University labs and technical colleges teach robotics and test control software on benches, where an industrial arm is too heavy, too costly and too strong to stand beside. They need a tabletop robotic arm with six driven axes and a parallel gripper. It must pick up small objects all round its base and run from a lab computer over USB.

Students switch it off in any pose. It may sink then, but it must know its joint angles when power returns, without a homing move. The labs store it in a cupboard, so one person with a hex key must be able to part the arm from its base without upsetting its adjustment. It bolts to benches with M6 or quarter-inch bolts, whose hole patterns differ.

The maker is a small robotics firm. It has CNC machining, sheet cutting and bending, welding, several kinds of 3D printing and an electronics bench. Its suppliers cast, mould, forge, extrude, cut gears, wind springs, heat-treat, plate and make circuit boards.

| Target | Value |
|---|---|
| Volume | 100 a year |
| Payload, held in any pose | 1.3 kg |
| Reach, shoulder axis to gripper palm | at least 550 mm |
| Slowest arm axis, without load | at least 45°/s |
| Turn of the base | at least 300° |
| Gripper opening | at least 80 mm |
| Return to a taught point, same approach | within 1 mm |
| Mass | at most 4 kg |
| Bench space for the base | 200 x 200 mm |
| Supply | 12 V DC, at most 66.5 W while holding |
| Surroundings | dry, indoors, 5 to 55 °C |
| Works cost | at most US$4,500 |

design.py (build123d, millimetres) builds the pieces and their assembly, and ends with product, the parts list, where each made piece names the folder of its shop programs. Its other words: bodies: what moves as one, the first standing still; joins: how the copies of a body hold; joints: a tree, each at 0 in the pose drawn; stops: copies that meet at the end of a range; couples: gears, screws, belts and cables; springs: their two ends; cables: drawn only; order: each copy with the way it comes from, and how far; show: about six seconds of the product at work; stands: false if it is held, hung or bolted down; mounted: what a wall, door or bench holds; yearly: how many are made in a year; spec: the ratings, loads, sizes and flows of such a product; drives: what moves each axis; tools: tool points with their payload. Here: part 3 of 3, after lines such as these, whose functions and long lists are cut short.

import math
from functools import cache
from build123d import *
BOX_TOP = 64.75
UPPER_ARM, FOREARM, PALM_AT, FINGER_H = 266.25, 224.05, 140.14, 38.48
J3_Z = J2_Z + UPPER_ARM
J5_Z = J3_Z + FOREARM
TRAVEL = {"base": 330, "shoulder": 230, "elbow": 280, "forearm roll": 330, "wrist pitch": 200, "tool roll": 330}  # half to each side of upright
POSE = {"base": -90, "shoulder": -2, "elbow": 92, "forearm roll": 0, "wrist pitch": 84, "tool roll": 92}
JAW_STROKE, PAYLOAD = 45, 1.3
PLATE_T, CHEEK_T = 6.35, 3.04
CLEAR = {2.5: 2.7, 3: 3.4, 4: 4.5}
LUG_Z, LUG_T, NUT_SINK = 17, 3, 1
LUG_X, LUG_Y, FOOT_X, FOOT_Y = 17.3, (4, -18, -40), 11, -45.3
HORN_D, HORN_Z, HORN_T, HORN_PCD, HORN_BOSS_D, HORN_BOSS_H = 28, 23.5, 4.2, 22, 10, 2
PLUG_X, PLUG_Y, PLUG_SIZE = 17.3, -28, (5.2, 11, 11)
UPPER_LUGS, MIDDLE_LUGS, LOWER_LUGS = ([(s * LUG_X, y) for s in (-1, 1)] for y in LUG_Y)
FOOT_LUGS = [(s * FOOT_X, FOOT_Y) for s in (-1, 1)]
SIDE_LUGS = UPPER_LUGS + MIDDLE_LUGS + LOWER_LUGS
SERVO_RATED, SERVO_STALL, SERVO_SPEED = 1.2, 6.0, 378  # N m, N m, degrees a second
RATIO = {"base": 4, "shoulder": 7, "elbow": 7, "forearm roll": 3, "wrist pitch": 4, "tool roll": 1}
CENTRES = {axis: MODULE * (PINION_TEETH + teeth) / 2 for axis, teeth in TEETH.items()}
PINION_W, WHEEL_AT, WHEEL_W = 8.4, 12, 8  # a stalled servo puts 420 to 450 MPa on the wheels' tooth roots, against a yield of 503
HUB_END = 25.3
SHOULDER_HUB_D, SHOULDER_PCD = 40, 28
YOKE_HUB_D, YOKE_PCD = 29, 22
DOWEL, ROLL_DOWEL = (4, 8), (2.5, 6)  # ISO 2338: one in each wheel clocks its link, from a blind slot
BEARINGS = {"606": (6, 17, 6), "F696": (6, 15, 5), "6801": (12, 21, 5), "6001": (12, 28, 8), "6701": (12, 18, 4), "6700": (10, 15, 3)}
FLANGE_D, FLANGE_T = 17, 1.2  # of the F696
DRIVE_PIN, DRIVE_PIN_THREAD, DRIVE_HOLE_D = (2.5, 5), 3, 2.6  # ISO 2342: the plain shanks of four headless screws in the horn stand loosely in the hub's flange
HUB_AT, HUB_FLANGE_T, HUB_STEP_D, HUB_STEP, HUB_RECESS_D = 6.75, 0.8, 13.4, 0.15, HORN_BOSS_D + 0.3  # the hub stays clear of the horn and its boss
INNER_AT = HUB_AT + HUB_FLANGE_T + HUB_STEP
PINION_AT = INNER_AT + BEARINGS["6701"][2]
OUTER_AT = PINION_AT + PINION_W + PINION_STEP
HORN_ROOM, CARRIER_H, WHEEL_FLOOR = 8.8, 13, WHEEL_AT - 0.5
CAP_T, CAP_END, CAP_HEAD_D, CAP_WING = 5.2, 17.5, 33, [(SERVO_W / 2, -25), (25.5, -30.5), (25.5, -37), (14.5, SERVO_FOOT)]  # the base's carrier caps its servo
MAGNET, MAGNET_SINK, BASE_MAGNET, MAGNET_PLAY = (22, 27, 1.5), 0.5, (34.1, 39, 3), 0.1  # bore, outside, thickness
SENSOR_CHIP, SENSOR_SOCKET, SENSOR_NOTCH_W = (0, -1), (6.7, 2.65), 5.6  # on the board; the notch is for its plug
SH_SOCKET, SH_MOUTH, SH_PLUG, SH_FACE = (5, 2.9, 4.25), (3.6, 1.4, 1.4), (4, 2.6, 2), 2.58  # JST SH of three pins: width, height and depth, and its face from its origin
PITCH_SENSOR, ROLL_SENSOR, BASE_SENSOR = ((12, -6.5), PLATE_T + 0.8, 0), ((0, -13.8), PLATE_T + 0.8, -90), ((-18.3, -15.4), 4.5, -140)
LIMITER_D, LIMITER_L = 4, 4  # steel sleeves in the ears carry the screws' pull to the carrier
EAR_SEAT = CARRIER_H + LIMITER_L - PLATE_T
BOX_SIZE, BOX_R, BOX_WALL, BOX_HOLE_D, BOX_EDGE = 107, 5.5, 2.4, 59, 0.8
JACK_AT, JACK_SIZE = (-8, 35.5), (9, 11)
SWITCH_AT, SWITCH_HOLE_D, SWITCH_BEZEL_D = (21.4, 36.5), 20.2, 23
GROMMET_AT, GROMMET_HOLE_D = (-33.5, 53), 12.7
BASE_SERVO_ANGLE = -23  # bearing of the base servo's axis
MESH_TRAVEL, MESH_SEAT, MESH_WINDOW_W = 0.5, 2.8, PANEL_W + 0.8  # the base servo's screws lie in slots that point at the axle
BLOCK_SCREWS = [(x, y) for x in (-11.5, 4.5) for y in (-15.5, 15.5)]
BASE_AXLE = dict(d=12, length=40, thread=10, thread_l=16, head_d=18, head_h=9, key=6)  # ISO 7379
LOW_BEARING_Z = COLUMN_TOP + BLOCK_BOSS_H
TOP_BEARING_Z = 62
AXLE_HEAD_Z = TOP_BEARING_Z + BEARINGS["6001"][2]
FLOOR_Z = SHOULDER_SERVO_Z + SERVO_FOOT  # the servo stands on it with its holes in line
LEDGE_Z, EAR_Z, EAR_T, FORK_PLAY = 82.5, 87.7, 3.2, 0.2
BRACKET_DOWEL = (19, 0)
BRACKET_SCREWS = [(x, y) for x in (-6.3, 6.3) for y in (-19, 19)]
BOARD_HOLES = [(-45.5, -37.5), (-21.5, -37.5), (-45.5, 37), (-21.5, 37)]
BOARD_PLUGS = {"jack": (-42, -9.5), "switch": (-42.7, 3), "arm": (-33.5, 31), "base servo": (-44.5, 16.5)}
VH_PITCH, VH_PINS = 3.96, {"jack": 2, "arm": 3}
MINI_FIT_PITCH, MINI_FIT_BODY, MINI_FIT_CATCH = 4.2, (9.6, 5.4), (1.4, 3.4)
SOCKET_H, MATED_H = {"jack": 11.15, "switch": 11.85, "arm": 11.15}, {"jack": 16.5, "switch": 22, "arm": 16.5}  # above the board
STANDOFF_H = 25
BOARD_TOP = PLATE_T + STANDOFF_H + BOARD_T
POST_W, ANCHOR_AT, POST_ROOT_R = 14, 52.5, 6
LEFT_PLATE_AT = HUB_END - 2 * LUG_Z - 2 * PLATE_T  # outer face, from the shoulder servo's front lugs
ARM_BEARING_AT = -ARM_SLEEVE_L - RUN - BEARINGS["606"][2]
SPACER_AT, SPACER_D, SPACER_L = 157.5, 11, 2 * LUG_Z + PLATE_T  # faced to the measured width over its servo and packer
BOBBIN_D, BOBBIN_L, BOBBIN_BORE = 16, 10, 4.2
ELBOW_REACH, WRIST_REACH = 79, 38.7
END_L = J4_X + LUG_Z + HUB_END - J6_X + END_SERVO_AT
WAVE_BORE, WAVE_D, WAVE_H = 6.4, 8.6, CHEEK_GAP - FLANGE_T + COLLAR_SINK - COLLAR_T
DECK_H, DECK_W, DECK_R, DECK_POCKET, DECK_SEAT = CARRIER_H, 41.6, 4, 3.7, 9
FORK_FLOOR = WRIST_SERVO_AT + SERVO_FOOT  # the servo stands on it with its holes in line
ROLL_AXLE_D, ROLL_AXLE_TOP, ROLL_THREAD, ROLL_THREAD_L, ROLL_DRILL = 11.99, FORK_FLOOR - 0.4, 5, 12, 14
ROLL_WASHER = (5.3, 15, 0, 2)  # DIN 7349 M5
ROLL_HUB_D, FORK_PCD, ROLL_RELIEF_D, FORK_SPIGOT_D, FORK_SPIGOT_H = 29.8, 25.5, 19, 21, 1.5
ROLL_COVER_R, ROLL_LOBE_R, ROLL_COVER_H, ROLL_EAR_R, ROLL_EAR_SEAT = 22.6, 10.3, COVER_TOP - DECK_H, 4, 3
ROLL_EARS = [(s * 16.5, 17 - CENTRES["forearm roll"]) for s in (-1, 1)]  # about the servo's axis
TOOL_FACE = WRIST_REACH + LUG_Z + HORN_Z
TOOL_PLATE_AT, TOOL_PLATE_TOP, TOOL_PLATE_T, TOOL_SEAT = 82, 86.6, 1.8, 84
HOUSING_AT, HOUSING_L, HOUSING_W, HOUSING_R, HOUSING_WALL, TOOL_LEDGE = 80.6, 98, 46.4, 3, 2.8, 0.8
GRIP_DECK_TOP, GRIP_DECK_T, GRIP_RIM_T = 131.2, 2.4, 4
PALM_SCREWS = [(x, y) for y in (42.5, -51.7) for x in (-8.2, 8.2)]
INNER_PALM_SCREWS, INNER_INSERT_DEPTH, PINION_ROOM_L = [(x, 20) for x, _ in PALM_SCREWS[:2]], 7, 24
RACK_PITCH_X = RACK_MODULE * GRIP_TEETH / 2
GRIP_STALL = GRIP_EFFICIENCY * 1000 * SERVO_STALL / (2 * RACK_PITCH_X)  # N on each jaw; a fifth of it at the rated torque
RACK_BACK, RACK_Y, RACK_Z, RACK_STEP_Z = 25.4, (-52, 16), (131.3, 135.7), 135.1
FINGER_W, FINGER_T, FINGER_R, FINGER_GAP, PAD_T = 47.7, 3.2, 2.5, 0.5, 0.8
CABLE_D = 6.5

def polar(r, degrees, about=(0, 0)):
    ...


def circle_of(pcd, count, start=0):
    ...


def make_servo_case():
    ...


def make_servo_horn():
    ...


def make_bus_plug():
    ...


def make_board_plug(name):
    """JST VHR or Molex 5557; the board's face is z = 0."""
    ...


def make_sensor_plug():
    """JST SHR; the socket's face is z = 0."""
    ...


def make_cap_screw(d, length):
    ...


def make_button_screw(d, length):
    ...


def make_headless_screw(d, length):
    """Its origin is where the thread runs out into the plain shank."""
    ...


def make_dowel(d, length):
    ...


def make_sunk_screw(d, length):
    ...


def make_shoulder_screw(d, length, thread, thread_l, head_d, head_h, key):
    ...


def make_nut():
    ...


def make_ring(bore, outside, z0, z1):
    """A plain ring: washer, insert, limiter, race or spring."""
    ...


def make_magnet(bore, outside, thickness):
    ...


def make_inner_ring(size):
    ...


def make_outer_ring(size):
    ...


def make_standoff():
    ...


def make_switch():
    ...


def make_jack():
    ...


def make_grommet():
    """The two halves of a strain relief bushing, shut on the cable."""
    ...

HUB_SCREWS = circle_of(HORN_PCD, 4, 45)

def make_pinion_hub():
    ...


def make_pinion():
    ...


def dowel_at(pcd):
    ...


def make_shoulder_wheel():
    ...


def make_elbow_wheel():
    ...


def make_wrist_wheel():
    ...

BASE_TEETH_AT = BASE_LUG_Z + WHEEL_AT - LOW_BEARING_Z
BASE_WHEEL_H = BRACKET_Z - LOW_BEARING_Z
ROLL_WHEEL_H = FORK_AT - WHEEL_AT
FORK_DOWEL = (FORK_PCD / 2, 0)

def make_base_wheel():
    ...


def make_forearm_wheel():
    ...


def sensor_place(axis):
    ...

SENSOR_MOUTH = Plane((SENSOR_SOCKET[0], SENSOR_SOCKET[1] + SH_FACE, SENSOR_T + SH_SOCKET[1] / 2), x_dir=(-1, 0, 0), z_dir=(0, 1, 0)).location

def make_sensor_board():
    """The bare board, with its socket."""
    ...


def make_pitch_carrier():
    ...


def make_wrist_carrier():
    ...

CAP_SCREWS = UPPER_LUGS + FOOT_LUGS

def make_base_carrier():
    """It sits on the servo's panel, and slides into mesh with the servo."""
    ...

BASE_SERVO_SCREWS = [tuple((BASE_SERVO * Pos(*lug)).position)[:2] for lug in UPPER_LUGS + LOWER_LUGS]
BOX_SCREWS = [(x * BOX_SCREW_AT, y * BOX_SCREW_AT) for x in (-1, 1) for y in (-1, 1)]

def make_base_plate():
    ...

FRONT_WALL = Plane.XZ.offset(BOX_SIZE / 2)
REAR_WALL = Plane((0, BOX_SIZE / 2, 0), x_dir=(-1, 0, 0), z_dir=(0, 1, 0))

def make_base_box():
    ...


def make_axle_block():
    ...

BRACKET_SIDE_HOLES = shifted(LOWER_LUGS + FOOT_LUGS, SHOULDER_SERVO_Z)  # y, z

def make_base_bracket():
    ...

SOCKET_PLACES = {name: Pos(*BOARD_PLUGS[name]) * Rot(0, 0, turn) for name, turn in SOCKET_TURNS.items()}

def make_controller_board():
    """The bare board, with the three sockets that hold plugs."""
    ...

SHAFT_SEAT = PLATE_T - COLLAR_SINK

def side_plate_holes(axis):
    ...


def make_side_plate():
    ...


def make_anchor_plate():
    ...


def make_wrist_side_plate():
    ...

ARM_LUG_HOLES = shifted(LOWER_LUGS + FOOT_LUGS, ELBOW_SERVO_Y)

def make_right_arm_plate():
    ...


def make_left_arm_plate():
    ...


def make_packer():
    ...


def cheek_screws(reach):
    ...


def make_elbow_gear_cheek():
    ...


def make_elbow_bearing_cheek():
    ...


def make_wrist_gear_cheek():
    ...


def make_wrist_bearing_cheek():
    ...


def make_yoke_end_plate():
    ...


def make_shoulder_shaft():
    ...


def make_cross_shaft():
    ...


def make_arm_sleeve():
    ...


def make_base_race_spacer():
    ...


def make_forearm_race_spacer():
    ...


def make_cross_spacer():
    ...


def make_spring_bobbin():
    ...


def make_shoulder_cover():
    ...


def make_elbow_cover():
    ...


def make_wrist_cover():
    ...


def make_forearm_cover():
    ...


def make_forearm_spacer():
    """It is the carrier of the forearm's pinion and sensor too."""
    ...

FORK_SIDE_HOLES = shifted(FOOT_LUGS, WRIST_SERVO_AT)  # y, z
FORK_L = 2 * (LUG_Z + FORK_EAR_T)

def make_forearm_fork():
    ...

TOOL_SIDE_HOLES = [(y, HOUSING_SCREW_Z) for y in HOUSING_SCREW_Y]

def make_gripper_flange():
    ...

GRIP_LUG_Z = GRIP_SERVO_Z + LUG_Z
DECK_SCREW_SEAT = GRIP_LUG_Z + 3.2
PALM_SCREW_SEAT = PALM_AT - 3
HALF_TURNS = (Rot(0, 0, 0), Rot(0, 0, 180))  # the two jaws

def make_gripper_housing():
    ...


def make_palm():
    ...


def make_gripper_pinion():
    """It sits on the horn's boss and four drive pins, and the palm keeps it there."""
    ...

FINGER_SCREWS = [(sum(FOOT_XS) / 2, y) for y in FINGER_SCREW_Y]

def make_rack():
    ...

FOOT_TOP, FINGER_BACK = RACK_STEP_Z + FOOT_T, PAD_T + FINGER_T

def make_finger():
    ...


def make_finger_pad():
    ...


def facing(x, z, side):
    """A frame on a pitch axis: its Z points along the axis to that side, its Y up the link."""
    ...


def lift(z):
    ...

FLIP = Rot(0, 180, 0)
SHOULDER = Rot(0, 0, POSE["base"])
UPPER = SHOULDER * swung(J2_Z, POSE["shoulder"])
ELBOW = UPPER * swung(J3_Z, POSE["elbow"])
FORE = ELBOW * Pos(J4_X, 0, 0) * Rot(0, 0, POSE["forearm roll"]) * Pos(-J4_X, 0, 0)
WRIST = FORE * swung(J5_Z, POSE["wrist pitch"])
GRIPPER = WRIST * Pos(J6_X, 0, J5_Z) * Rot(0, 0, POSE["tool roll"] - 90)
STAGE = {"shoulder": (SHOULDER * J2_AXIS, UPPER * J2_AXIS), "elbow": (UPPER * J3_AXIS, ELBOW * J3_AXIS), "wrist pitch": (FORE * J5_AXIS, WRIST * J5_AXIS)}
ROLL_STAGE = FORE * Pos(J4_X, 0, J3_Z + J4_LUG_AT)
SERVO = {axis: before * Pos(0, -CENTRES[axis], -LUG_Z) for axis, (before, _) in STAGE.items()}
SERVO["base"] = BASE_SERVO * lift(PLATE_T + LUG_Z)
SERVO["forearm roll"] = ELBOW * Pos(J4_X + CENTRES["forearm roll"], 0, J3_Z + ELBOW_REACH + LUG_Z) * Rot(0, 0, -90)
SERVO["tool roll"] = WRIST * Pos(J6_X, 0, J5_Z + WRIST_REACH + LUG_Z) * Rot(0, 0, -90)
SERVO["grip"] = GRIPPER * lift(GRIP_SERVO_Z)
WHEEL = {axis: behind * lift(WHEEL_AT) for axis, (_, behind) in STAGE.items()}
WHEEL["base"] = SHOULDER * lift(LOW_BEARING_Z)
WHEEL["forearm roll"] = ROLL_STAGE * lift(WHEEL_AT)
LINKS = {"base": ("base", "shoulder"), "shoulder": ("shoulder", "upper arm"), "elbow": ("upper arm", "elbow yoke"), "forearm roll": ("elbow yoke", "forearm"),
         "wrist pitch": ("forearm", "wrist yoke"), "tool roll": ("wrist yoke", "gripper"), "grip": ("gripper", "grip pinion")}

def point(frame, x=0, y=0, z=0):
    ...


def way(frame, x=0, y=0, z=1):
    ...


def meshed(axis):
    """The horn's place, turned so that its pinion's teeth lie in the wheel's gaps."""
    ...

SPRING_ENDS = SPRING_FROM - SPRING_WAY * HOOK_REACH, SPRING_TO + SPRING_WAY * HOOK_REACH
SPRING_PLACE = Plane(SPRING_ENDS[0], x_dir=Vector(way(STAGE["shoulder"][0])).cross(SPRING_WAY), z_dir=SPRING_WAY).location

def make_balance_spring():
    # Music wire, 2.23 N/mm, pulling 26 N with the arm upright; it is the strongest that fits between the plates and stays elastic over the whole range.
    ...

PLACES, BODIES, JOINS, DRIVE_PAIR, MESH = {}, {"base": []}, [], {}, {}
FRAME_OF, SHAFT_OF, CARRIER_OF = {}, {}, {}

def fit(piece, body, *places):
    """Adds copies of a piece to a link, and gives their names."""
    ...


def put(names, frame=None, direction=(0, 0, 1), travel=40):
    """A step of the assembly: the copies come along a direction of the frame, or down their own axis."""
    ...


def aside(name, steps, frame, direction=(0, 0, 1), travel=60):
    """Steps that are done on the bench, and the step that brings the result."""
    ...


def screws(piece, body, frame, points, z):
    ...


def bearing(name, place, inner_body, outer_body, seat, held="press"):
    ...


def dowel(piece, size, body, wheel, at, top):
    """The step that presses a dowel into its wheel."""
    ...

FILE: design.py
def servo(axis, nuts=(), plugs=(-1, 1)):
    """A servo with its nuts and plugs, and with the drive pins of a geared axis in its horn."""
    frame, (link, driven) = SERVO[axis], LINKS[axis]
    geared = axis in WHEEL
    rotor = f"{axis} pinion" if geared else driven
    horn = meshed(axis) if geared else frame * Rot(0, 0, POSE.get(axis, 0))
    DRIVE_PAIR[axis] = fit("Servo case", link, frame) + fit("Servo horn", rotor, horn)
    steps = [{"put": DRIVE_PAIR[axis]}]
    seat = LUG_T - NUT_SINK - LUG_Z
    for out, turn, row in (((-1, 0), 30, [p for p in nuts if p[0] == -LUG_X]), ((1, 0), 30, [p for p in nuts if p[0] == LUG_X]), ((0, -1), 0, [p for p in nuts if p[1] == FOOT_Y])):
        if row:
            steps.append({"put": fit("Lug nut", link, *[frame * Pos(x, y, seat) * Rot(0, 0, turn) for x, y in row]), "path": [way(frame, 0, 0, 2), way(frame, 20 * out[0], 20 * out[1], 0)]})
    for side in plugs:
        plug = fit("Bus plug", link, frame * Pos(side * PLUG_X, PLUG_Y, 0))
        JOINS.append([*plug, DRIVE_PAIR[axis][0], "press"])
        steps.append({"put": plug, "path": [way(frame, 0, 0, 4.5), way(frame, 20 * side, 0, 0)]})
    if geared:
        steps.append(screws("Horn screw, thread lock", rotor, horn, HUB_SCREWS, HORN_Z))
    return steps


def carrier_steps(axis, piece):
    """A carrier takes its inner bearing, hub, pinion and sensor on the bench, and goes onto the horn's drive pins."""
    frame, horn, link, rotor = SERVO[axis] * lift(LUG_Z), meshed(axis) * lift(LUG_Z), LINKS[axis][0], f"{axis} pinion"
    carrier = CARRIER_OF[axis] = fit(piece, link, frame)
    races = bearing("Hub bearing", frame * lift(INNER_AT), rotor, link, carrier)
    hub, pinion, sensor = fit("Pinion hub", rotor, horn * lift(HUB_AT)), fit("Pinion", rotor, horn * lift(PINION_AT)), fit("Sensor board", link, frame * sensor_place(axis))
    JOINS.extend([[races[0], *hub, "glue"], [*pinion, *hub, "glue"]])  # the hexagon drives; retaining compound keeps ring and pinion on the hub
    JOINS.append([*sensor, *carrier, "glue"])  # on an insulating film of epoxy; the board is coated against the gears' grease
    plug = fit("Sensor plug", link, FRAME_OF[sensor[0]] * SENSOR_MOUTH)
    JOINS.append([*plug, *sensor, "press"])
    MESH[axis] = list(pinion)
    return aside(f"{axis} carrier", [{"put": carrier}, put(races, direction=(0, 0, -1)), put(hub, direction=(0, 0, -1)), put(pinion), put(sensor), put(plug, travel=20)], frame)


def outer_bearing(axis):
    """The step that closes a carrier. The bearing reaches over the wheel's teeth."""
    races = bearing("Pinion bearing", SERVO[axis] * lift(LUG_Z + OUTER_AT), f"{axis} pinion", LINKS[axis][0], CARRIER_OF[axis], "glue")
    JOINS.append([races[0], MESH[axis][0], "glue"])  # retaining compound on both rings, of low strength so that the bearing can be drawn
    return put(races, travel=20)


def magnet(axis, wheel, piece="Joint magnet", z=MAGNET_SINK - MAGNET[2]):
    """The step that bonds a ring magnet under its wheel with epoxy. It may lie at any angle, since the zero is stored afterwards."""
    ring = fit(piece, LINKS[axis][1], WHEEL[axis] * lift(z))
    JOINS.append([*ring, *wheel, "glue"])
    return put(ring, direction=(0, 0, -1), travel=20)


def base_steps():
    floor, under = Location(), Rot(180, 0, 0)
    sunk = lambda piece, points: put(fit(piece, "base", *[Pos(x, y) * under for x, y in points]), travel=30)
    steps = [{"put": fit("Base plate", "base", floor)}, put(fit("Axle block", "base", lift(PLATE_T)), travel=20), sunk("Block screw, thread lock", BLOCK_SCREWS)]
    steps += [put(fit("Standoff", "base", *[Pos(x, y, PLATE_T) for x, y in BOARD_HOLES])), sunk("Base screw, nylon patch", BOARD_HOLES)]
    drive = servo("base", UPPER_LUGS + LOWER_LUGS, plugs=(1,)) + carrier_steps("base", "Base carrier")
    steps += aside("base servo", drive + [screws("Base servo screw, thread lock", "base", SERVO["base"], CAP_SCREWS, LUG_Z + CAP_T), outer_bearing("base")], floor)
    board = fit("Controller board", "base", lift(PLATE_T + STANDOFF_H))
    steps += [put(board), screws("Board screw, nylon patch", "base", floor, BOARD_HOLES, BOARD_TOP)]

    wheel, bracket = fit("Base wheel", "shoulder", WHEEL["base"]), fit("Base bracket", "shoulder", SHOULDER)
    MESH["base"] += wheel
    turntable = [{"put": wheel}, put(bearing("Base bearing", lift(LOW_BEARING_Z), "base", "shoulder", wheel), direction=(0, 0, -1)),
                 magnet("base", wheel, "Base magnet", BASE_TEETH_AT - BASE_MAGNET[2]), dowel("Wheel dowel", DOWEL, "shoulder", wheel, BRACKET_DOWEL, BASE_WHEEL_H), put(bracket),
                 put(fit("Base race spacer", "base", lift(LOW_BEARING_Z + BEARINGS["6001"][2]))),
                 put(bearing("Base bearing", lift(TOP_BEARING_Z), "base", "shoulder", bracket)),
                 screws("Bracket washer", "shoulder", SHOULDER, BRACKET_SCREWS, FLOOR_Z), screws("Bracket screw, thread lock", "shoulder", SHOULDER, BRACKET_SCREWS, FLOOR_Z + 0.5)]
    # the turntable comes down beside the pinion's outer bearing, and is slid under it onto its axis
    steps += [{"group": "turntable", "steps": turntable}, {"put": ["@turntable"], "path": [[*polar(-2.5, BASE_SERVO_ANGLE), 0], [0, 0, 60]]}]
    steps += [put(fit("Base axle, thread lock", "base", lift(AXLE_HEAD_Z)), travel=80)]
    # the servo is slid up to the wheel until the mesh runs without play, and screwed down there
    steps += [screws("Base servo screw, thread lock", "base", under, [(x, -y) for x, y in BASE_SERVO_SCREWS], -MESH_SEAT)]
    for name, piece in (("jack", "Supply plug"), ("switch", "Switch plug"), ("arm", "Arm plug")):
        plug = fit(piece, "base", lift(BOARD_TOP) * SOCKET_PLACES[name])
        JOINS.append([*plug, *board, "press"])
        steps.append(put(plug, travel=20))

    box = fit("Base box", "base", floor)
    inserts = fit("Box insert", "base", *[Pos(x, y, PLATE_T) * under for x, y in BOX_SCREWS])
    switch, jack = fit("Power switch", "base", FRONT_WALL.location * Pos(*SWITCH_AT)), fit("Power jack", "base", FRONT_WALL.location * Pos(*JACK_AT))
    grommet = fit("Grommet", "base", REAR_WALL.location * Pos(-GROMMET_AT[0], GROMMET_AT[1]))
    JOINS.extend([insert, *box, "press"] for insert in inserts)
    JOINS.extend([*part, *box, "snap"] for part in (switch, jack, grommet))
    return steps + aside("box", [{"put": box}, put(inserts), put(switch), put(jack), put(grommet)], floor, travel=100) + [sunk("Base screw, nylon patch", BOX_SCREWS)]


def far_plate_steps(axis, plate_piece, shaft_piece):
    """The side plate on the servo's rear lugs, with the shaft pressed into it."""
    frame, link = STAGE[axis][0], LINKS[axis][0]
    rear = frame * lift(-2 * LUG_Z) * FLIP
    plate, bar = fit(plate_piece, link, rear), fit(shaft_piece, link, frame * lift(-2 * LUG_Z - SHAFT_SEAT))
    JOINS.append([*bar, *plate, "press"])
    SHAFT_OF[axis] = bar[0]
    return aside(f"{axis} shaft and plate", [{"put": plate}, put(bar, rear, travel=70)], rear, travel=80) + [screws("Plate screw, thread lock", link, rear, side_plate_holes(axis), PLATE_T)]


def wheel_steps(axis, plate, carrier_piece, wheel_piece, cover_piece, pcd=YOKE_PCD):
    """From the screws of the near side plate, which sits on its register, to the cover over the wheel."""
    frame, (link, driven) = STAGE[axis][0], LINKS[axis]
    holes = side_plate_holes(axis)
    steps = [screws("Plate screw, thread lock", link, frame, holes[2:], PLATE_T)] + carrier_steps(axis, carrier_piece)
    JOINS.append([*CARRIER_OF[axis], *plate, "glue"])  # retaining compound of low strength beds the keys, where the drive pins have centred the carrier on the horn
    wheel = fit(wheel_piece, driven, WHEEL[axis])
    MESH[axis] += wheel
    steps += aside(f"{axis} wheel", [{"put": wheel}, put(bearing("Pitch bearing", WHEEL[axis], link, driven, wheel), direction=(0, 0, -1)),
                                     magnet(axis, wheel), dowel("Wheel dowel", DOWEL, driven, wheel, dowel_at(pcd), HUB_END - WHEEL_AT)], frame) + [outer_bearing(axis)]
    cover, limiters = fit(cover_piece, link, frame * lift(PLATE_T)), fit("Compression limiter", link, *[frame * Pos(x, y, CARRIER_H) for x, y in holes[:2]])
    JOINS.extend([limiter, *cover, "press"] for limiter in limiters)
    steps += aside(f"{axis} cover", [{"put": cover}, put(limiters, direction=(0, 0, -1))], frame)
    return steps + [screws("Cover screw, nylon patch", link, frame, holes[:2], PLATE_T + EAR_SEAT)]


def shoulder_steps():
    frame, arm = STAGE["shoulder"]
    steps = aside("shoulder servo", servo("shoulder", UPPER_LUGS + MIDDLE_LUGS + LOWER_LUGS + FOOT_LUGS), Location())
    for side in (1, -1):
        steps.append(screws("Foot screw, thread lock", "shoulder", SHOULDER * facing(0, 0, side), BRACKET_SIDE_HOLES, LUG_Z + EAR_T))
    steps += far_plate_steps("shoulder", "Side plate", "Shoulder shaft")
    left = fit("Left arm plate", "upper arm", arm * lift(LEFT_PLATE_AT))
    steps.append(put(fit("Arm sleeve", "shoulder", frame * lift(-2 * LUG_Z)), travel=70))
    steps += aside("left arm plate", [{"put": left}, put(bearing("Pitch bearing", arm * lift(ARM_BEARING_AT), "shoulder", "upper arm", left))], frame, travel=70)
    steps.append(put(fit("Arm sleeve", "shoulder", frame * FLIP), frame, travel=50))
    plate = fit("Anchor plate", "shoulder", frame)
    anchor = [{"put": plate}, put(fit("Spring bobbin", "shoulder", frame * FLIP * Pos(0, ANCHOR_AT))), screws("Spacer screw, thread lock", "shoulder", frame * FLIP, [(0, ANCHOR_AT)], BOBBIN_L)]
    return steps + aside("spring anchor", anchor, frame) + wheel_steps("shoulder", plate, "Pitch carrier", "Shoulder wheel", "Shoulder cover", SHOULDER_PCD)


def upper_arm_steps():
    arm = STAGE["shoulder"][1]
    left, right = arm * lift(LEFT_PLATE_AT) * FLIP, arm * lift(HUB_END + PLATE_T)
    elbow = servo("elbow", UPPER_LUGS + MIDDLE_LUGS + LOWER_LUGS + FOOT_LUGS) + far_plate_steps("elbow", "Side plate", "Cross shaft")
    plate = fit("Side plate", "upper arm", STAGE["elbow"][0])
    elbow += [put(plate)] + wheel_steps("elbow", plate, "Pitch carrier", "Elbow wheel", "Elbow cover")
    steps = [put(fit("Cross spacer", "upper arm", arm * Pos(0, SPACER_AT, LEFT_PLATE_AT + PLATE_T))), screws("Spacer screw, thread lock", "upper arm", left, [(0, SPACER_AT)], 0)]
    steps += [put(fit("Packer", "upper arm", SERVO["elbow"] * lift(LUG_Z)), arm)] + aside("elbow drive", elbow, arm, travel=90)
    steps += [screws("Packer screw, thread lock", "upper arm", left, ARM_LUG_HOLES, 0)]
    steps += [put(fit("Balance spring", "upper arm", SPRING_PLACE), arm, (1, 0, 0))]
    steps += [put(fit("Right arm plate", "upper arm", arm * lift(HUB_END))), screws("Plate screw, thread lock", "upper arm", right, circle_of(SHOULDER_PCD, 8) + ARM_LUG_HOLES, 0)]
    return steps + [screws("Spacer screw, thread lock", "upper arm", right, [(0, SPACER_AT)], 0)]


def yoke_steps(axis, name, reach, next_axis, spring="Wave spring"):
    """Two cheeks, and between them the end plate with the next servo."""
    frame, (link, yoke) = STAGE[axis][1], LINKS[axis]
    near, far = frame * lift(HUB_END), frame * lift(HUB_END - END_L) * FLIP
    steps = [put(fit(f"{name} gear cheek", yoke, near)), screws("Cheek screw, thread lock", yoke, near, circle_of(YOKE_PCD, 8), CHEEK_T)]
    under = SERVO[next_axis] * lift(-LUG_Z - PLATE_T)
    end = servo(next_axis, SIDE_LUGS) + [put(fit("Yoke end plate", yoke, under), direction=(0, 0, -1)), screws("Plate screw, thread lock", yoke, under * FLIP, SIDE_LUGS, 0)]
    steps += aside(f"{next_axis} servo", end, frame, (0, 1, 0)) + [screws("Cheek screw, thread lock", yoke, near, cheek_screws(reach), CHEEK_T)]
    plate = fit(f"{name} bearing cheek", yoke, far)
    races = bearing("Cheek bearing", far * lift(-FLANGE_T), link, yoke, plate)
    JOINS.append([races[0], SHAFT_OF[axis], "glue"])  # the ring slides to where the wave spring puts it, and retaining compound sets there
    steps.append(put(fit(spring, link, far * lift(-FLANGE_T - WAVE_H)), travel=20))
    steps += aside(f"{axis} cheek", [{"put": plate}, put(races, direction=(0, 0, -1))], far)
    return steps + [screws("Cheek screw, thread lock", yoke, far, cheek_screws(reach), CHEEK_T)]


def forearm_steps():
    deck = SERVO["forearm roll"] * lift(LUG_Z)
    wheel, fork = fit("Forearm wheel", "forearm", WHEEL["forearm roll"]), fit("Forearm fork", "forearm", ROLL_STAGE)
    steps = carrier_steps("forearm roll", "Forearm spacer")
    MESH["forearm roll"] += wheel
    steps += [screws("Packer screw, thread lock", "elbow yoke", deck, UPPER_LUGS, DECK_H), screws("Plate screw, thread lock", "elbow yoke", deck, MIDDLE_LUGS + LOWER_LUGS, DECK_SEAT)]
    steps += aside("forearm wheel", [{"put": wheel}, put(bearing("Forearm bearing", WHEEL["forearm roll"], "elbow yoke", "forearm", wheel), direction=(0, 0, -1)),
                                     magnet("forearm roll", wheel), dowel("Forearm dowel", ROLL_DOWEL, "forearm", wheel, FORK_DOWEL, ROLL_WHEEL_H)], deck) + [outer_bearing("forearm roll")]
    steps += [put(fit("Forearm race spacer", "elbow yoke", WHEEL["forearm roll"] * lift(BEARINGS["6801"][2])))]
    steps += [put(fit("Forearm cover", "elbow yoke", deck * lift(DECK_H))), screws("Forearm cover screw, nylon patch", "elbow yoke", deck, ROLL_EARS, DECK_H + ROLL_EAR_SEAT)]
    steps += aside("forearm fork", [{"put": fork}, put(bearing("Forearm bearing", ROLL_STAGE * lift(FORK_FLOOR - BEARINGS["6801"][2]), "elbow yoke", "forearm", fork))], deck)
    steps += [screws("Packer screw, thread lock", "forearm", ROLL_STAGE, circle_of(FORK_PCD, 4, 45), FORK_FLOOR)]
    steps += [screws("Forearm washer", "elbow yoke", ROLL_STAGE, [(0, 0)], FORK_FLOOR), screws("Forearm axle screw, thread lock", "elbow yoke", ROLL_STAGE, [(0, 0)], FORK_FLOOR + ROLL_WASHER[3])]
    wrist = servo("wrist pitch", UPPER_LUGS + MIDDLE_LUGS + FOOT_LUGS) + far_plate_steps("wrist pitch", "Wrist side plate", "Cross shaft")
    plate = fit("Wrist side plate", "forearm", STAGE["wrist pitch"][0])
    wrist += [put(plate)] + wheel_steps("wrist pitch", plate, "Wrist carrier", "Wrist wheel", "Wrist cover")
    steps += aside("wrist drive", wrist, deck)
    return steps + [screws("Foot screw, thread lock", "forearm", ROLL_STAGE * facing(0, 0, side), FORK_SIDE_HOLES, FORK_L / 2) for side in (1, -1)]


JAWS = {"left jaw": GRIPPER * HALF_TURNS[0], "right jaw": GRIPPER * HALF_TURNS[1]}


def gripper_steps():
    steps = [put(fit("Gripper flange", "gripper", GRIPPER)), screws("Flange screw, thread lock", "gripper", GRIPPER, circle_of(HORN_PCD, 8), TOOL_SEAT)]
    housing = fit("Gripper housing", "gripper", GRIPPER)
    inserts = fit("Palm insert", "gripper", *[GRIPPER * Pos(x, y, GRIP_DECK_TOP) for x, y in PALM_SCREWS])
    palm, inner_inserts = fit("Palm", "gripper", GRIPPER), fit("Palm insert", "gripper", *[GRIPPER * Pos(x, y, GRIP_DECK_TOP) * FLIP for x, y in INNER_PALM_SCREWS])
    for held, host in ((inserts, housing), (inner_inserts, palm)):
        JOINS.extend([insert, *host, "press"] for insert in held)
    hand = servo("grip", plugs=(-1,)) + [screws("Horn screw, thread lock", "grip pinion", SERVO["grip"], circle_of(HORN_PCD, 4), HORN_Z)]
    hand += aside("housing", [{"put": housing}, put(inserts)], GRIPPER)
    hand += [screws("Deck screw, nylon patch", "gripper", GRIPPER, UPPER_LUGS + LOWER_LUGS, DECK_SCREW_SEAT), put(fit("Gripper pinion", "grip pinion", SERVO["grip"] * lift(HORN_Z)))]
    hand += [put(fit("Rack", jaw, frame)) for jaw, frame in JAWS.items()]
    hand += aside("palm", [{"put": palm}, put(inner_inserts)], GRIPPER)
    hand += [screws("Palm screw, nylon patch", "gripper", GRIPPER, PALM_SCREWS, PALM_SCREW_SEAT), screws("Palm screw, nylon patch", "gripper", GRIPPER * lift(GRIP_LUG_Z) * FLIP, INNER_PALM_SCREWS, 0)]
    for jaw, frame in JAWS.items():
        finger, pad = fit("Finger", jaw, frame), fit("Finger pad", jaw, frame * Plane.XZ.offset(-PAD_T).location)
        JOINS.append([*pad, *finger, "glue"])
        hand += aside(jaw, [{"put": finger}, put(pad)], frame, (0, 1, 0), 80) + [put(fit("Finger screw, nylon patch", jaw, *[frame * Pos(x, y, FOOT_TOP) for x, y in FINGER_SCREWS]), travel=60)]
    steps += aside("hand", hand, GRIPPER)
    return steps + [screws("Housing screw, nylon patch", "gripper", GRIPPER * facing(0, 0, side), [(side * y, z) for y, z in TOOL_SIDE_HOLES], HOUSING_W / 2) for side in (1, -1)]


# Greasing the teeth and the racks' guides, laying the leads, and storing each joint's zero and current limit are no steps of this list
ORDER = (base_steps() + shoulder_steps() + upper_arm_steps() + yoke_steps("elbow", "Elbow", ELBOW_REACH, "forearm roll", "Light wave spring") + forearm_steps()
         + yoke_steps("wrist pitch", "Wrist", WRIST_REACH, "tool roll") + gripper_steps())

if __name__ == "__main__":
    assembly = Compound(children=[
        PLACES["Base plate"][0] * make_base_plate(),  # Base plate-1
        PLACES["Base box"][0] * make_base_box(),  # Base box-1
        PLACES["Axle block"][0] * make_axle_block(),  # Axle block-1
        PLACES["Base wheel"][0] * make_base_wheel(),  # Base wheel-1
        PLACES["Base bracket"][0] * make_base_bracket(),  # Base bracket-1
        PLACES["Base race spacer"][0] * make_base_race_spacer(),  # Base race spacer-1
        PLACES["Controller board"][0] * make_controller_board(),  # Controller board-1
        PLACES["Power switch"][0] * make_switch(),  # Power switch-1
        PLACES["Power jack"][0] * make_jack(),  # Power jack-1
        PLACES["Grommet"][0] * make_grommet(),  # Grommet-1
        *[at * make_servo_case() for at in PLACES["Servo case"]],  # Servo case
        *[at * make_servo_horn() for at in PLACES["Servo horn"]],  # Servo horn
        *[at * make_bus_plug() for at in PLACES["Bus plug"]],  # Bus plug
        PLACES["Supply plug"][0] * make_board_plug("jack"),  # Supply plug-1
        PLACES["Switch plug"][0] * make_board_plug("switch"),  # Switch plug-1
        PLACES["Arm plug"][0] * make_board_plug("arm"),  # Arm plug-1
        *[at * make_pinion_hub() for at in PLACES["Pinion hub"]],  # Pinion hub
        *[at * make_pinion() for at in PLACES["Pinion"]],  # Pinion
        PLACES["Base carrier"][0] * make_base_carrier(),  # Base carrier-1
        *[at * make_pitch_carrier() for at in PLACES["Pitch carrier"]],  # Pitch carrier
        PLACES["Wrist carrier"][0] * make_wrist_carrier(),  # Wrist carrier-1
        *[at * make_sensor_board() for at in PLACES["Sensor board"]],  # Sensor board
        *[at * make_sensor_plug() for at in PLACES["Sensor plug"]],  # Sensor plug
        *[at * make_magnet(*MAGNET) for at in PLACES["Joint magnet"]],  # Joint magnet
        PLACES["Base magnet"][0] * make_magnet(*BASE_MAGNET),  # Base magnet-1
        *[at * make_side_plate() for at in PLACES["Side plate"]],  # Side plate
        PLACES["Anchor plate"][0] * make_anchor_plate(),  # Anchor plate-1
        PLACES["Shoulder shaft"][0] * make_shoulder_shaft(),  # Shoulder shaft-1
        *[at * make_arm_sleeve() for at in PLACES["Arm sleeve"]],  # Arm sleeve
        PLACES["Shoulder wheel"][0] * make_shoulder_wheel(),  # Shoulder wheel-1
        PLACES["Shoulder cover"][0] * make_shoulder_cover(),  # Shoulder cover-1
        PLACES["Spring bobbin"][0] * make_spring_bobbin(),  # Spring bobbin-1
        PLACES["Balance spring"][0] * make_balance_spring(),  # Balance spring-1
        PLACES["Left arm plate"][0] * make_left_arm_plate(),  # Left arm plate-1
        PLACES["Right arm plate"][0] * make_right_arm_plate(),  # Right arm plate-1
        PLACES["Cross spacer"][0] * make_cross_spacer(),  # Cross spacer-1
        PLACES["Packer"][0] * make_packer(),  # Packer-1
        *[at * make_cross_shaft() for at in PLACES["Cross shaft"]],  # Cross shaft
        PLACES["Elbow wheel"][0] * make_elbow_wheel(),  # Elbow wheel-1
        PLACES["Elbow cover"][0] * make_elbow_cover(),  # Elbow cover-1
        PLACES["Elbow gear cheek"][0] * make_elbow_gear_cheek(),  # Elbow gear cheek-1
        PLACES["Elbow bearing cheek"][0] * make_elbow_bearing_cheek(),  # Elbow bearing cheek-1
        *[at * make_yoke_end_plate() for at in PLACES["Yoke end plate"]],  # Yoke end plate
        PLACES["Forearm spacer"][0] * make_forearm_spacer(),  # Forearm spacer-1
        PLACES["Forearm wheel"][0] * make_forearm_wheel(),  # Forearm wheel-1
        PLACES["Forearm race spacer"][0] * make_forearm_race_spacer(),  # Forearm race spacer-1
        PLACES["Forearm cover"][0] * make_forearm_cover(),  # Forearm cover-1
        PLACES["Forearm fork"][0] * make_forearm_fork(),  # Forearm fork-1
        *[at * make_wrist_side_plate() for at in PLACES["Wrist side plate"]],  # Wrist side plate
        PLACES["Wrist wheel"][0] * make_wrist_wheel(),  # Wrist wheel-1
        PLACES["Wrist cover"][0] * make_wrist_cover(),  # Wrist cover-1
        PLACES["Wrist gear cheek"][0] * make_wrist_gear_cheek(),  # Wrist gear cheek-1
        PLACES["Wrist bearing cheek"][0] * make_wrist_bearing_cheek(),  # Wrist bearing cheek-1
        PLACES["Gripper flange"][0] * make_gripper_flange(),  # Gripper flange-1
        PLACES["Gripper housing"][0] * make_gripper_housing(),  # Gripper housing-1
        PLACES["Palm"][0] * make_palm(),  # Palm-1
        PLACES["Gripper pinion"][0] * make_gripper_pinion(),  # Gripper pinion-1
        *[at * make_rack() for at in PLACES["Rack"]],  # Rack
        *[at * make_finger() for at in PLACES["Finger"]],  # Finger
        *[at * make_finger_pad() for at in PLACES["Finger pad"]],  # Finger pad
        PLACES["Base axle, thread lock"][0] * make_shoulder_screw(**BASE_AXLE),  # Base axle, thread lock-1
        PLACES["Forearm axle screw, thread lock"][0] * make_button_screw(ROLL_THREAD, 12),  # Forearm axle screw, thread lock-1
        PLACES["Forearm washer"][0] * make_ring(*ROLL_WASHER),  # Forearm washer-1
        PLACES["Forearm dowel"][0] * make_dowel(*ROLL_DOWEL),  # Forearm dowel-1
        *[at * make_dowel(*DOWEL) for at in PLACES["Wheel dowel"]],  # Wheel dowel
        PLACES["Wave spring"][0] * make_ring(WAVE_BORE, WAVE_D, 0, WAVE_H),  # Wave spring-1
        PLACES["Light wave spring"][0] * make_ring(WAVE_BORE, WAVE_D, 0, WAVE_H),  # Light wave spring-1
        *[at * make_inner_ring("6001") for at in PLACES["Base bearing inner ring"]],  # Base bearing inner ring
        *[at * make_outer_ring("6001") for at in PLACES["Base bearing outer ring"]],  # Base bearing outer ring
        *[at * make_inner_ring("606") for at in PLACES["Pitch bearing inner ring"]],  # Pitch bearing inner ring
        *[at * make_outer_ring("606") for at in PLACES["Pitch bearing outer ring"]],  # Pitch bearing outer ring
        *[at * make_inner_ring("F696") for at in PLACES["Cheek bearing inner ring"]],  # Cheek bearing inner ring
        *[at * make_outer_ring("F696") for at in PLACES["Cheek bearing outer ring"]],  # Cheek bearing outer ring
        *[at * make_inner_ring("6801") for at in PLACES["Forearm bearing inner ring"]],  # Forearm bearing inner ring
        *[at * make_outer_ring("6801") for at in PLACES["Forearm bearing outer ring"]],  # Forearm bearing outer ring
        *[at * make_inner_ring("6701") for at in PLACES["Hub bearing inner ring"]],  # Hub bearing inner ring
        *[at * make_outer_ring("6701") for at in PLACES["Hub bearing outer ring"]],  # Hub bearing outer ring
        *[at * make_inner_ring("6700") for at in PLACES["Pinion bearing inner ring"]],  # Pinion bearing inner ring
        *[at * make_outer_ring("6700") for at in PLACES["Pinion bearing outer ring"]],  # Pinion bearing outer ring
        *[at * make_standoff() for at in PLACES["Standoff"]],  # Standoff
        *[at * make_ring(3, 4, -6, 0) for at in PLACES["Box insert"]],  # Box insert
        *[at * make_ring(2.5, 3.5, -6, 0) for at in PLACES["Palm insert"]],  # Palm insert
        *[at * make_ring(CLEAR[2.5], LIMITER_D, 0, LIMITER_L) for at in PLACES["Compression limiter"]],  # Compression limiter
        *[at * make_ring(3.2, 7, 0, 0.5) for at in PLACES["Bracket washer"]],  # Bracket washer
        *[at * make_nut() for at in PLACES["Lug nut"]],  # Lug nut
        *[at * make_sunk_screw(4, 16) for at in PLACES["Block screw, thread lock"]],  # Block screw, thread lock
        *[at * make_sunk_screw(3, 12) for at in PLACES["Base screw, nylon patch"]],  # Base screw, nylon patch
        *[at * make_cap_screw(2.5, 8) for at in PLACES["Base servo screw, thread lock"]],  # Base servo screw, thread lock
        *[at * make_sunk_screw(2.5, 8) for at in PLACES["Housing screw, nylon patch"]],  # Housing screw, nylon patch
        *[at * make_cap_screw(4, 16) for at in PLACES["Spacer screw, thread lock"]],  # Spacer screw, thread lock
        *[at * make_cap_screw(3, 20) for at in PLACES["Bracket screw, thread lock"]],  # Bracket screw, thread lock
        *[at * make_cap_screw(3, 6) for at in PLACES["Board screw, nylon patch"]],  # Board screw, nylon patch
        *[at * make_headless_screw(*DRIVE_PIN) for at in PLACES["Horn screw, thread lock"]],  # Horn screw, thread lock
        *[at * make_cap_screw(2.5, 6) for at in PLACES["Deck screw, nylon patch"]],  # Deck screw, nylon patch
        *[at * make_button_screw(2.5, 6) for at in PLACES["Finger screw, nylon patch"]],  # Finger screw, nylon patch
        *[at * make_cap_screw(2.5, 8) for at in PLACES["Foot screw, thread lock"]],  # Foot screw, thread lock
        *[at * make_cap_screw(2.5, 8) for at in PLACES["Flange screw, thread lock"]],  # Flange screw, thread lock
        *[at * make_cap_screw(2.5, 8) for at in PLACES["Cheek screw, thread lock"]],  # Cheek screw, thread lock
        *[at * make_cap_screw(2.5, 8) for at in PLACES["Forearm cover screw, nylon patch"]],  # Forearm cover screw, nylon patch
        *[at * make_cap_screw(2.5, 12) for at in PLACES["Plate screw, thread lock"]],  # Plate screw, thread lock
        *[at * make_cap_screw(2.5, 20) for at in PLACES["Cover screw, nylon patch"]],  # Cover screw, nylon patch
        *[at * make_cap_screw(2.5, 12) for at in PLACES["Palm screw, nylon patch"]],  # Palm screw, nylon patch
        *[at * make_cap_screw(2.5, 16) for at in PLACES["Packer screw, thread lock"]],  # Packer screw, thread lock
    ])


# ================================================================ the product
def made(material, finish, *names):
    return {name: {"folder": name.lower().replace(" ", "_"), "material": material, "finish": finish} for name in names}


def tapped(d, pitch, points, z0, z1):
    return [{"male": False, "d": d, "pitch": pitch, "from": [x, y, z0], "to": [x, y, z1]} for x, y in points]


def axle(name, grams, pitch, length, thread, thread_l, **_):
    return {"bought": name, "material": "alloy steel 42CrMo4", "finish": "stainless steel", "grams": grams,
            "threads": [{"male": True, "d": thread, "pitch": pitch, "from": [0, 0, -length], "to": [0, 0, -length - thread_l]}]}


def rings(name, bought, **more):
    return {f"{name} {ring} ring": {"bought": bought, **more} for ring in ("inner", "outer")}

def bought(code, *names, finish="stainless steel"):
    return {name: {"bought": code, "finish": finish} for name in names}


SERVO_NAME = "Dynamixel MX-64AT smart servo 12 V, 6 N m stall, 200:1 gearbox, absolute encoder, driver"
PIECES = {
    **made("aluminium 6061-T6", "aluminium", "Base plate", "Axle block", "Base bracket", "Side plate", "Anchor plate", "Wrist side plate", "Left arm plate", "Right arm plate", "Packer",
           "Cross spacer", "Arm sleeve", "Spring bobbin", "Elbow gear cheek", "Elbow bearing cheek", "Wrist gear cheek", "Wrist bearing cheek", "Yoke end plate",
           "Forearm fork", "Gripper flange", "Base race spacer", "Forearm race spacer", "Base carrier", "Pitch carrier", "Wrist carrier"),
    **made("aluminium 7075-T6", "aluminium", "Base wheel", "Shoulder wheel", "Elbow wheel", "Forearm wheel", "Wrist wheel", "Forearm spacer", "Finger"),
    **made("aluminium 7075-T6", "black anodised aluminium", "Rack"),
    **made("alloy steel 42CrMo4", "blackened steel", "Pinion", "Pinion hub"),
    **made("stainless steel 420", "stainless steel", "Shoulder shaft", "Cross shaft"),
    **made("brass C360", "brass", "Gripper pinion"),
    **made("ABS", "#2b2826 plastic", "Base box", "Shoulder cover", "Elbow cover", "Forearm cover", "Wrist cover", "Gripper housing", "Palm"),
    **made("rubber NBR", "black rubber", "Finger pad"),
    **made("spring steel", "steel", "Balance spring"),
    **made("FR4", "green plastic", "Controller board", "Sensor board"),
    "Servo case": {"bought": SERVO_NAME, "material": "PA6-GF30", "finish": "#1c1d1f plastic", "grams": 124, "threads": tapped(2.5, 0.45, SIDE_LUGS + FOOT_LUGS, LUG_Z, LUG_Z - LUG_T)},
    "Servo horn": {"bought": SERVO_NAME, "material": "aluminium 6061-T6", "finish": "aluminium", "grams": 11, "threads": tapped(2.5, 0.45, circle_of(HORN_PCD, 8), HORN_Z, HORN_Z - HORN_T)},
    "Bus plug": {"bought": "Molex 5264 plug, 3 pins, keyed", "material": "PA6", "finish": "#efe9da plastic", "grams": 0.5},
    "Supply plug": {"bought": "JST VHR-2N plug, 2 pins, keyed, 10 A", "material": "PA6", "finish": "#efe9da plastic", "grams": 0.8},
    "Switch plug": {"bought": "Molex Mini-Fit Jr. 5557-02R plug, 2 pins, keyed, 9 A", "material": "PA6", "finish": "#efe9da plastic", "grams": 1.2},
    "Arm plug": {"bought": "JST VHR-3N plug, 3 pins, keyed, 10 A", "material": "PA6", "finish": "#efe9da plastic", "grams": 1.1},
    "Sensor plug": {"bought": "JST SHR-03V-S plug, 3 pins, keyed, 1 A", "material": "PA6", "finish": "#efe9da plastic", "grams": 0.04},
    "Power switch": {"bought": "round rocker switch, 20 mm snap-in, 12 V DC 16 A", "material": "PA6", "finish": "black plastic", "grams": 5},
    "Power jack": {"bought": "DC barrel jack 5.5 x 2.5, snap-in, 12 V 10 A", "material": "PA6", "finish": "black plastic", "grams": 2},
    "Grommet": {"bought": "snap-in strain relief bushing for 6.5 mm cable, 12.7 mm hole", "material": "PA6", "finish": "black plastic", "grams": 0.9},
    "Standoff": {"bought": "hexagon spacer M3 x 25, tapped at both ends", "material": "aluminium 6061-T6", "finish": "aluminium", "grams": 1.5,
                 "threads": tapped(3, 0.5, [(0, 0)], 0, 8) + tapped(3, 0.5, [(0, 0)], STANDOFF_H, STANDOFF_H - 8)},
    "Base axle, thread lock": axle("shoulder screw ISO 7379 12 x 40, M10", 60, 1.5, **BASE_AXLE),
    "Forearm washer": {"bought": "heavy washer DIN 7349 M5, 5.3 x 15 x 2", "material": "stainless steel 304", "finish": "stainless steel", "grams": 2.4},
    "Wave spring": {"bought": "crest-to-crest wave spring 6.4 x 8.6, 3.8 free, 31 N at 2", "material": "stainless spring steel 301", "finish": "stainless steel", "grams": 0.1},
    "Light wave spring": {"bought": "crest-to-crest wave spring 6.4 x 8.6, 3.8 free, 4 N at 2", "material": "stainless spring steel 301", "finish": "stainless steel", "grams": 0.1},
    **rings("Base bearing", "BEARING 6001"),
    **rings("Forearm bearing", "BEARING 6801"),
    **rings("Pitch bearing", "ball bearing 606-2Z, 6 x 17 x 6", material="bearing steel 100Cr6", finish="steel"),
    **rings("Cheek bearing", "flanged ball bearing F696-2Z, 6 x 15 x 5", material="bearing steel 100Cr6", finish="steel"),
    **rings("Hub bearing", "ball bearing 6701-2Z, 12 x 18 x 4", material="bearing steel 100Cr6", finish="steel"),
    **rings("Pinion bearing", "ball bearing 6700, greased, 10 x 15 x 3", material="bearing steel 100Cr6", finish="steel"),
    "Joint magnet": {"bought": "ring magnet NdFeB N35, magnetised across its diameter, 22 x 27 x 1.5", "finish": "nickel", "grams": 2.2},
    "Base magnet": {"bought": "ring magnet NdFeB N35, magnetised across its diameter, 34.1 x 39 x 3", "finish": "nickel", "grams": 6.3},
    "Horn screw, thread lock": {"bought": "slotted headless screw with shank ISO 2342 M2.5 x 5, 45H", "material": "alloy steel 42CrMo4", "finish": "blackened steel", "grams": 0.17,
                                "threads": [{"male": True, "d": 2.5, "pitch": 0.45, "from": [0, 0, 0], "to": [0, 0, -DRIVE_PIN_THREAD]}]},
    **bought("INSERT M3x6", "Box insert", finish="brass"),
    **bought("INSERT M2.5x6", "Palm insert", finish="brass"),
    "Compression limiter": {"bought": "knurled compression limiter for M2.5, 2.7 x 4 x 4", "material": "stainless steel 303", "finish": "stainless steel", "grams": 0.21},
    **bought("ISO2338 4x8", "Wheel dowel"),
    **bought("ISO2338 2.5x6", "Forearm dowel"),
    **bought("ISO7089 M3", "Bracket washer"),
    **bought("ISO4032 M2.5", "Lug nut"),
    **bought("ISO10642 M4x16", "Block screw, thread lock"),
    **bought("ISO10642 M3x12", "Base screw, nylon patch"),
    **bought("ISO10642 M2.5x8", "Housing screw, nylon patch", finish="blackened steel"),
    **bought("ISO4762 M4x16", "Spacer screw, thread lock"),
    **bought("ISO4762 M3x20", "Bracket screw, thread lock"),
    **bought("ISO4762 M3x6", "Board screw, nylon patch"),
    **bought("ISO4762 M2.5x6", "Deck screw, nylon patch"),
    **bought("ISO7380 M2.5x6", "Finger screw, nylon patch", finish="blackened steel"),
    **bought("ISO7380 M5x12", "Forearm axle screw, thread lock"),
    **bought("ISO4762 M2.5x8", "Base servo screw, thread lock", "Foot screw, thread lock", "Flange screw, thread lock", "Cheek screw, thread lock", "Forearm cover screw, nylon patch"),
    **bought("ISO4762 M2.5x12", "Plate screw, thread lock", "Palm screw, nylon patch"),
    **bought("ISO4762 M2.5x20", "Cover screw, nylon patch"),
    **bought("ISO4762 M2.5x16", "Packer screw, thread lock"),
}

AXES = {"base": lift(BOX_TOP), "shoulder": STAGE["shoulder"][0], "elbow": STAGE["elbow"][0] * FLIP, "forearm roll": ROLL_STAGE * lift(DECK_H + ROLL_COVER_H),
        "wrist pitch": STAGE["wrist pitch"][0], "tool roll": GRIPPER * lift(TOOL_FACE)}
MM_PER_DEGREE = math.radians(RACK_PITCH_X)
GRIP_TURN = JAW_STROKE / MM_PER_DEGREE


def hinge(name, on, moves, frame, **more):
    return {"name": name, "type": "hinge", "on": on, "moves": moves, "at": point(frame), "axis": way(frame), **more}


JOINTS = [hinge(axis, *LINKS[axis], frame, range=[-TRAVEL[axis] / 2 - POSE[axis], TRAVEL[axis] / 2 - POSE[axis]]) for axis, frame in AXES.items()]
JOINTS += [hinge(f"{axis} servo", LINKS[axis][0], f"{axis} pinion", SERVO[axis] * lift(HORN_Z) * (FLIP if axis == "elbow" else Location())) for axis in WHEEL]
JOINTS += [hinge("grip", *LINKS["grip"], SERVO["grip"] * lift(HORN_Z) * FLIP, range=[0, GRIP_TURN])]
JOINTS += [{"name": jaw, "type": "slide", "on": "gripper", "moves": jaw, "at": point(frame, -RACK_BACK, 0, RACK_Z[0]), "axis": way(frame, 0, 1, 0), "range": [0, JAW_STROKE]} for jaw, frame in JAWS.items()]
COUPLES = [{"follows": f"{axis} servo", "drive": axis, "ratio": -RATIO[axis], "between": MESH[axis]} for axis in WHEEL]
COUPLES += [{"follows": jaw, "drive": "grip", "ratio": MM_PER_DEGREE, "between": [f"Rack-{k}", "Gripper pinion-1"]} for k, jaw in enumerate(JAWS, 1)]
STOPS = [{"joint": jaw, "at": at, "between": pair} for k, jaw in enumerate(JAWS, 1) for at, pair in ((0, [f"Finger pad-{k}", f"Finger pad-{3 - k}"]), (JAW_STROKE, [f"Rack-{k}", "Gripper housing-1"]))]
# Torques are the servo's times the ratio, without the 3 % that a greased spur stage loses, and speeds are those without load. Peaks are at stall, above the limits stored in the servos
DRIVES = [{"joint": axis, "by": pair, "rated": round(SERVO_RATED * RATIO.get(axis, 1), 1), "peak": SERVO_STALL * RATIO.get(axis, 1), "speed": round(SERVO_SPEED / RATIO.get(axis, 1)), "brake": False}
          for axis, pair in DRIVE_PAIR.items()]

LINK_FRAME = {"base": Location(), "shoulder": SHOULDER, "upper arm": UPPER, "elbow yoke": ELBOW * lift(J3_Z), "forearm": FORE * lift(J5_Z), "wrist yoke": WRIST * lift(J5_Z), "gripper": GRIPPER}


def via(link, at, heading):
    return [link, point(LINK_FRAME[link], *at), way(LINK_FRAME[link], *heading)]


def at_plug(axis, side, leaving, slant):
    sign = 1 if leaving else -1
    return [LINKS[axis][0], point(SERVO[axis], side * (PLUG_X + 1), PLUG_Y, PLUG_SIZE[2] / 2), way(SERVO[axis], sign * side * slant[0], sign * slant[1], sign * slant[2])]


def at_board(plug, leaving, pin_x=0, above=0):
    x, y = BOARD_PLUGS[plug]
    return via("base", (x + pin_x, y, BOARD_TOP + MATED_H.get(plug, 0) + above), (0, 0, 1 if leaving else -1))


def cable(*through, d=CABLE_D, finish="black plastic"):
    return {"d": d, "finish": finish, "through": list(through)}


LEAD_BEND = 6  # radius of a supply lead over its plug


def supply_leads(plug, pitch, at, depth, gap, heading, loop):
    """The two 1 mm2 wires from a part in the front wall to the pins of its plug on the board."""
    plug_x, plug_y = BOARD_PLUGS[plug]
    return [cable(via("base", (at[0], depth - BOX_SIZE / 2, at[1] + k * gap), heading), *[via("base", (x + k * 0.7, y + k * 0.7, z + k * 0.7), along) for (x, y, z), along in loop],
                  via("base", (plug_x + k * pitch / 2, plug_y - LEAD_BEND, BOARD_TOP + MATED_H[plug] + LEAD_BEND), (0, 1, 0)), at_board(plug, False, k * pitch / 2), d=1.8, finish=colour)
            for k, colour in ((1, "red plastic"), (-1, "black plastic"))]


GROMMET_ENDS = BOX_SIZE / 2 - 6.5, BOX_SIZE / 2 + 3.5


def arm_wires(loop):
    """The arm's three wires, which are wrapped only from the grommet on."""
    return [cable(at_board("arm", True, k * VH_PITCH), *[via("base", (x + k * 1.7, y, z), along) for (x, y, z), along in loop],
                  via("base", (GROMMET_AT[0] + k * 1.7, GROMMET_ENDS[0], GROMMET_AT[1]), (0, 1, 0)), d=1.6) for k in (-1, 0, 1)]


def sensor_lead(axis, side, *way_round):
    """Three thin wires, drawn as one, from a sensor's plug round its servo, and behind the front lugs to the bus plug on that side."""
    link, frame = LINKS[axis][0], SERVO[axis] * lift(LUG_Z)
    plug = frame * sensor_place(axis) * SENSOR_MOUTH * lift(SH_PLUG[2])
    return cable([link, point(plug), way(plug)], *[[link, point(frame, *at), way(frame, *heading)] for at, heading in way_round], at_plug(axis, side, False, (0, 0, 1)), d=1)


def pitch_sensor_lead(axis):
    y = CENTRES[axis] + PITCH_SENSOR[0][1] - SENSOR_SOCKET[0]
    return sensor_lead(axis, 1, ((22.5, y, 5), (0, 0, -1)), ((18.5, y - 10, -7), (-0.2, -1, 0)), ((17.5, PLUG_Y + 5, -7), (0, -1, 0)))


# Supply rails
#   12 V, 10 A: outside brick -> emergency stop (latching, breaks 10 A DC) -> barrel jack -> board (8 A slow fuse) -> rocker switch -> board (reverse-polarity FET, surge diode, 470 uF) -> two bus outlets.
#     The arm's outlet has a 5 A fuse of its own and the base servo's a 3 A one, and all three fuses sit in holders. The emergency stop and the rocker switch each cut all seven drives.
#     Each servo stores a current limit, for 1.8 N m at the shoulder and elbow and 1.2 N m at the rest. Within these the controller shares out 5 A in all to the arm; a stalled servo trips itself in half a second.
#   5 V, 50 mA: regulator on the board -> USB serial chip and half-duplex bus buffer. The USB lead powers nothing: its 5 V only wakes the serial chip.
# Each servo holds its own motor, driver, encoder and temperature sensor, and takes ground, 12 V and data from one three-wire cable:
#   outlet 1 -> base servo; outlet 2 -> shoulder -> elbow -> forearm roll -> wrist pitch -> tool roll -> grip. There are no brakes or fans.
# Each geared joint has a sensor board with an address of its own on that bus (12 V, 10 mA, with its own 5 V regulator); its lead is spliced in behind a plug of the joint's servo.
#   At power-up the controller reads the five joints' angles, wherever the arm has sunk to, and sets each servo's count of turns from them before it gives torque.
#   The base, forearm roll and tool roll travel 330 degrees, so no two angles of their travel read alike.
# Each bus cable is long enough for its joint's whole range. It is drawn as thick as its spiral wrap from plug to plug, and without its ties at the shafts and the left arm plate
# The leads in the box are looped, so that it lifts 65 mm with all of them plugged in. The base servo's lead is drawn without its plug at the board
CABLES = [
    *supply_leads("jack", VH_PITCH, JACK_AT, 18, 3, (0, 1, 0.2), [((-16, -26.5, 43), (-1, 0, 0.5)), ((-28, -33, 52), (-1, -0.5, 0.5)), ((-40, -27, 55.5), (-0.3, 1, 0))]),
    *supply_leads("switch", MINI_FIT_PITCH, SWITCH_AT, 22, 3.5, (-1, 0.3, 0.4), [((0, -37, 50), (-1, -0.5, 0.3)), ((-28, -43, 56), (-1, 0.2, 0.1)), ((-47, -24, 59), (-0.1, 1, 0.1))]),
    cable(at_board("base servo", True), at_board("base servo", True, above=6), via("base", (-33, 18, 48.5), (1, 0.1, 0)), via("base", (-8, 18, 38), (1, 0, -0.5)), at_plug("base", 1, False, (0.8, 0, 0.5)), d=2.5),
    *arm_wires([((-24, 36, 58), (1, 0.5, 0)), ((-12, 43, 45), (0, 0.2, -1)), ((-22, 44, 36.5), (-1, -0.1, 0)), ((-33, 40, 46), (-0.2, 0, 1))]),
    cable(*[via("base", (GROMMET_AT[0], y, GROMMET_AT[1]), (0, 1, 0)) for y in GROMMET_ENDS],
          via("base", (-18, 82, 59), (1, 0.5, 0.4)), via("base", (31, 49, 77), (0.4, -1, 0)), via("shoulder", (59, -2, 69), (0, -1, 0)), via("shoulder", (29, -38, 82), (-1, 0, 0.5)),
          at_plug("shoulder", -1, False, (1, -0.2, 0.3))),
    cable(at_plug("shoulder", 1, True, (1, 0.6, 0.1)), via("shoulder", (4, 54, 134), (-0.5, 0.1, 1)), via("upper arm", (-13, 28, 203), (0, -1, 0.7)),
          via("upper arm", (-8, -28, 258), (0, -0.1, 1)), via("upper arm", (-4, -29, 320), (0.2, 0, 1)), at_plug("elbow", 1, False, (0.7, -1, 0.1))),
    cable(at_plug("elbow", -1, True, (0.7, 1, -0.1)), via("upper arm", (25, 22, 404), (0, -0.2, 1)), via("elbow yoke", (22, 21, 2), (0, 0.5, 1)), via("elbow yoke", (14, 28, 68), (-0.1, 0.1, 1)),
          at_plug("forearm roll", -1, False, (1, 0.4, -1))),
    cable(at_plug("forearm roll", 1, True, (1, -0.4, 0)), via("elbow yoke", (-33, -37, 108), (-1, 0.3, 0.3)), via("elbow yoke", (-52, 13, 125), (0.1, 1, 0.3)), via("forearm", (-19, 54, -74), (1, 0, 0.3)),
          at_plug("wrist pitch", 1, False, (1, -0.1, -0.3))),
    cable(at_plug("wrist pitch", -1, True, (0.9, 1, -0.2)), via("forearm", (3, -22, -22), (-0.3, 0.7, 1)), via("forearm", (-1, -6, -12), (-0.1, 1, 0.3)), via("wrist yoke", (-1, 32, -6), (0, 1, 0.7)),
          via("wrist yoke", (0, 42, 34), (0, -0.4, 1)), at_plug("tool roll", -1, False, (0.8, 0, -1))),
    cable(at_plug("tool roll", 1, True, (1, -0.9, -0.4)), via("wrist yoke", (-39, -22, 50), (-1, 0.7, -0.1)), via("wrist yoke", (-57, 25, 80), (0.2, 0.3, 1)), via("gripper", (-61, -10, 120), (0.6, -1, 0.1)),
          at_plug("grip", -1, False, (1, -0.1, 0.1))),
    *[pitch_sensor_lead(axis) for axis in STAGE],
    sensor_lead("base", 1, ((-3, -43, 7), (0, -1, 0)), ((0, -52, 1), (0.5, 0, -1)), ((12, -47, -7), (1, 0.6, 0)), ((17.5, PLUG_Y - 5, -7), (0, 1, 0))),
    sensor_lead("forearm roll", -1, ((-6.7, -51.5, 3), (0, 0, -1)), ((-13, -46.5, -7), (-1, 0.7, 0)), ((-17.5, PLUG_Y - 5, -7), (0, 1, 0))),
]

AT_TABLE = {"shoulder": 55, "elbow": -17, "wrist pitch": -32}

product = {
    "name": "Six-axis tabletop robot arm with parallel gripper",
    "yearly": 100,
    "pieces": PIECES,
    "bodies": BODIES,
    "joins": JOINS,
    "joints": JOINTS,
    "couples": COUPLES,
    "stops": STOPS,
    "drives": DRIVES,
    "tools": [{"on": "Palm-1", "at": point(GRIPPER, 0, 0, PALM_AT), "payload_kg": PAYLOAD}],
    "springs": [{"copy": "Balance spring-1", "from": ["shoulder", list(SPRING_ENDS[0])], "to": ["upper arm", list(SPRING_ENDS[1])]}],
    "cables": CABLES,
    "order": ORDER,
    "show": [
        {"move": {**AT_TABLE, "grip": GRIP_TURN}, "seconds": 1.3},
        {"move": {"grip": 50}, "seconds": 0.5},
        {"move": {"shoulder": 0, "elbow": -30, "wrist pitch": -50, "base": 45}, "seconds": 1.2},
        {"move": {"forearm roll": -70, "tool roll": 50, "base": 75}, "seconds": 1.1},
        {"move": {"forearm roll": 0, **AT_TABLE, "base": 100}, "seconds": 1.2},
        {"move": {"grip": GRIP_TURN}, "seconds": 0.5},
        {"move": {"base": 0, "shoulder": 0, "elbow": 0, "wrist pitch": 0, "tool roll": 0, "grip": 0}, "seconds": 1.6},
    ],
    "stands": False,
    "mounted": ["Base plate-1"],
    "spec": {"grams": 3400, "volts": 12, "watts": 66.5, "celsius": [5, 55],
             "loads": [{"on": "Palm-1", "newtons": 9.81 * PAYLOAD, "way": [0, 0, -1]},
                       {"on": "Finger-1", "newtons": round(GRIP_STALL), "way": way(GRIPPER, 0, 1, 0), "at": point(GRIPPER, 0, PAD_T, PALM_AT + FINGER_H - 1)}],
             "work": [{"drive": "grip", "by": "motor", "out": "left jaw", "travel": JAW_STROKE, "newtons": 30, "rated": 1000 * SERVO_RATED}]},
}
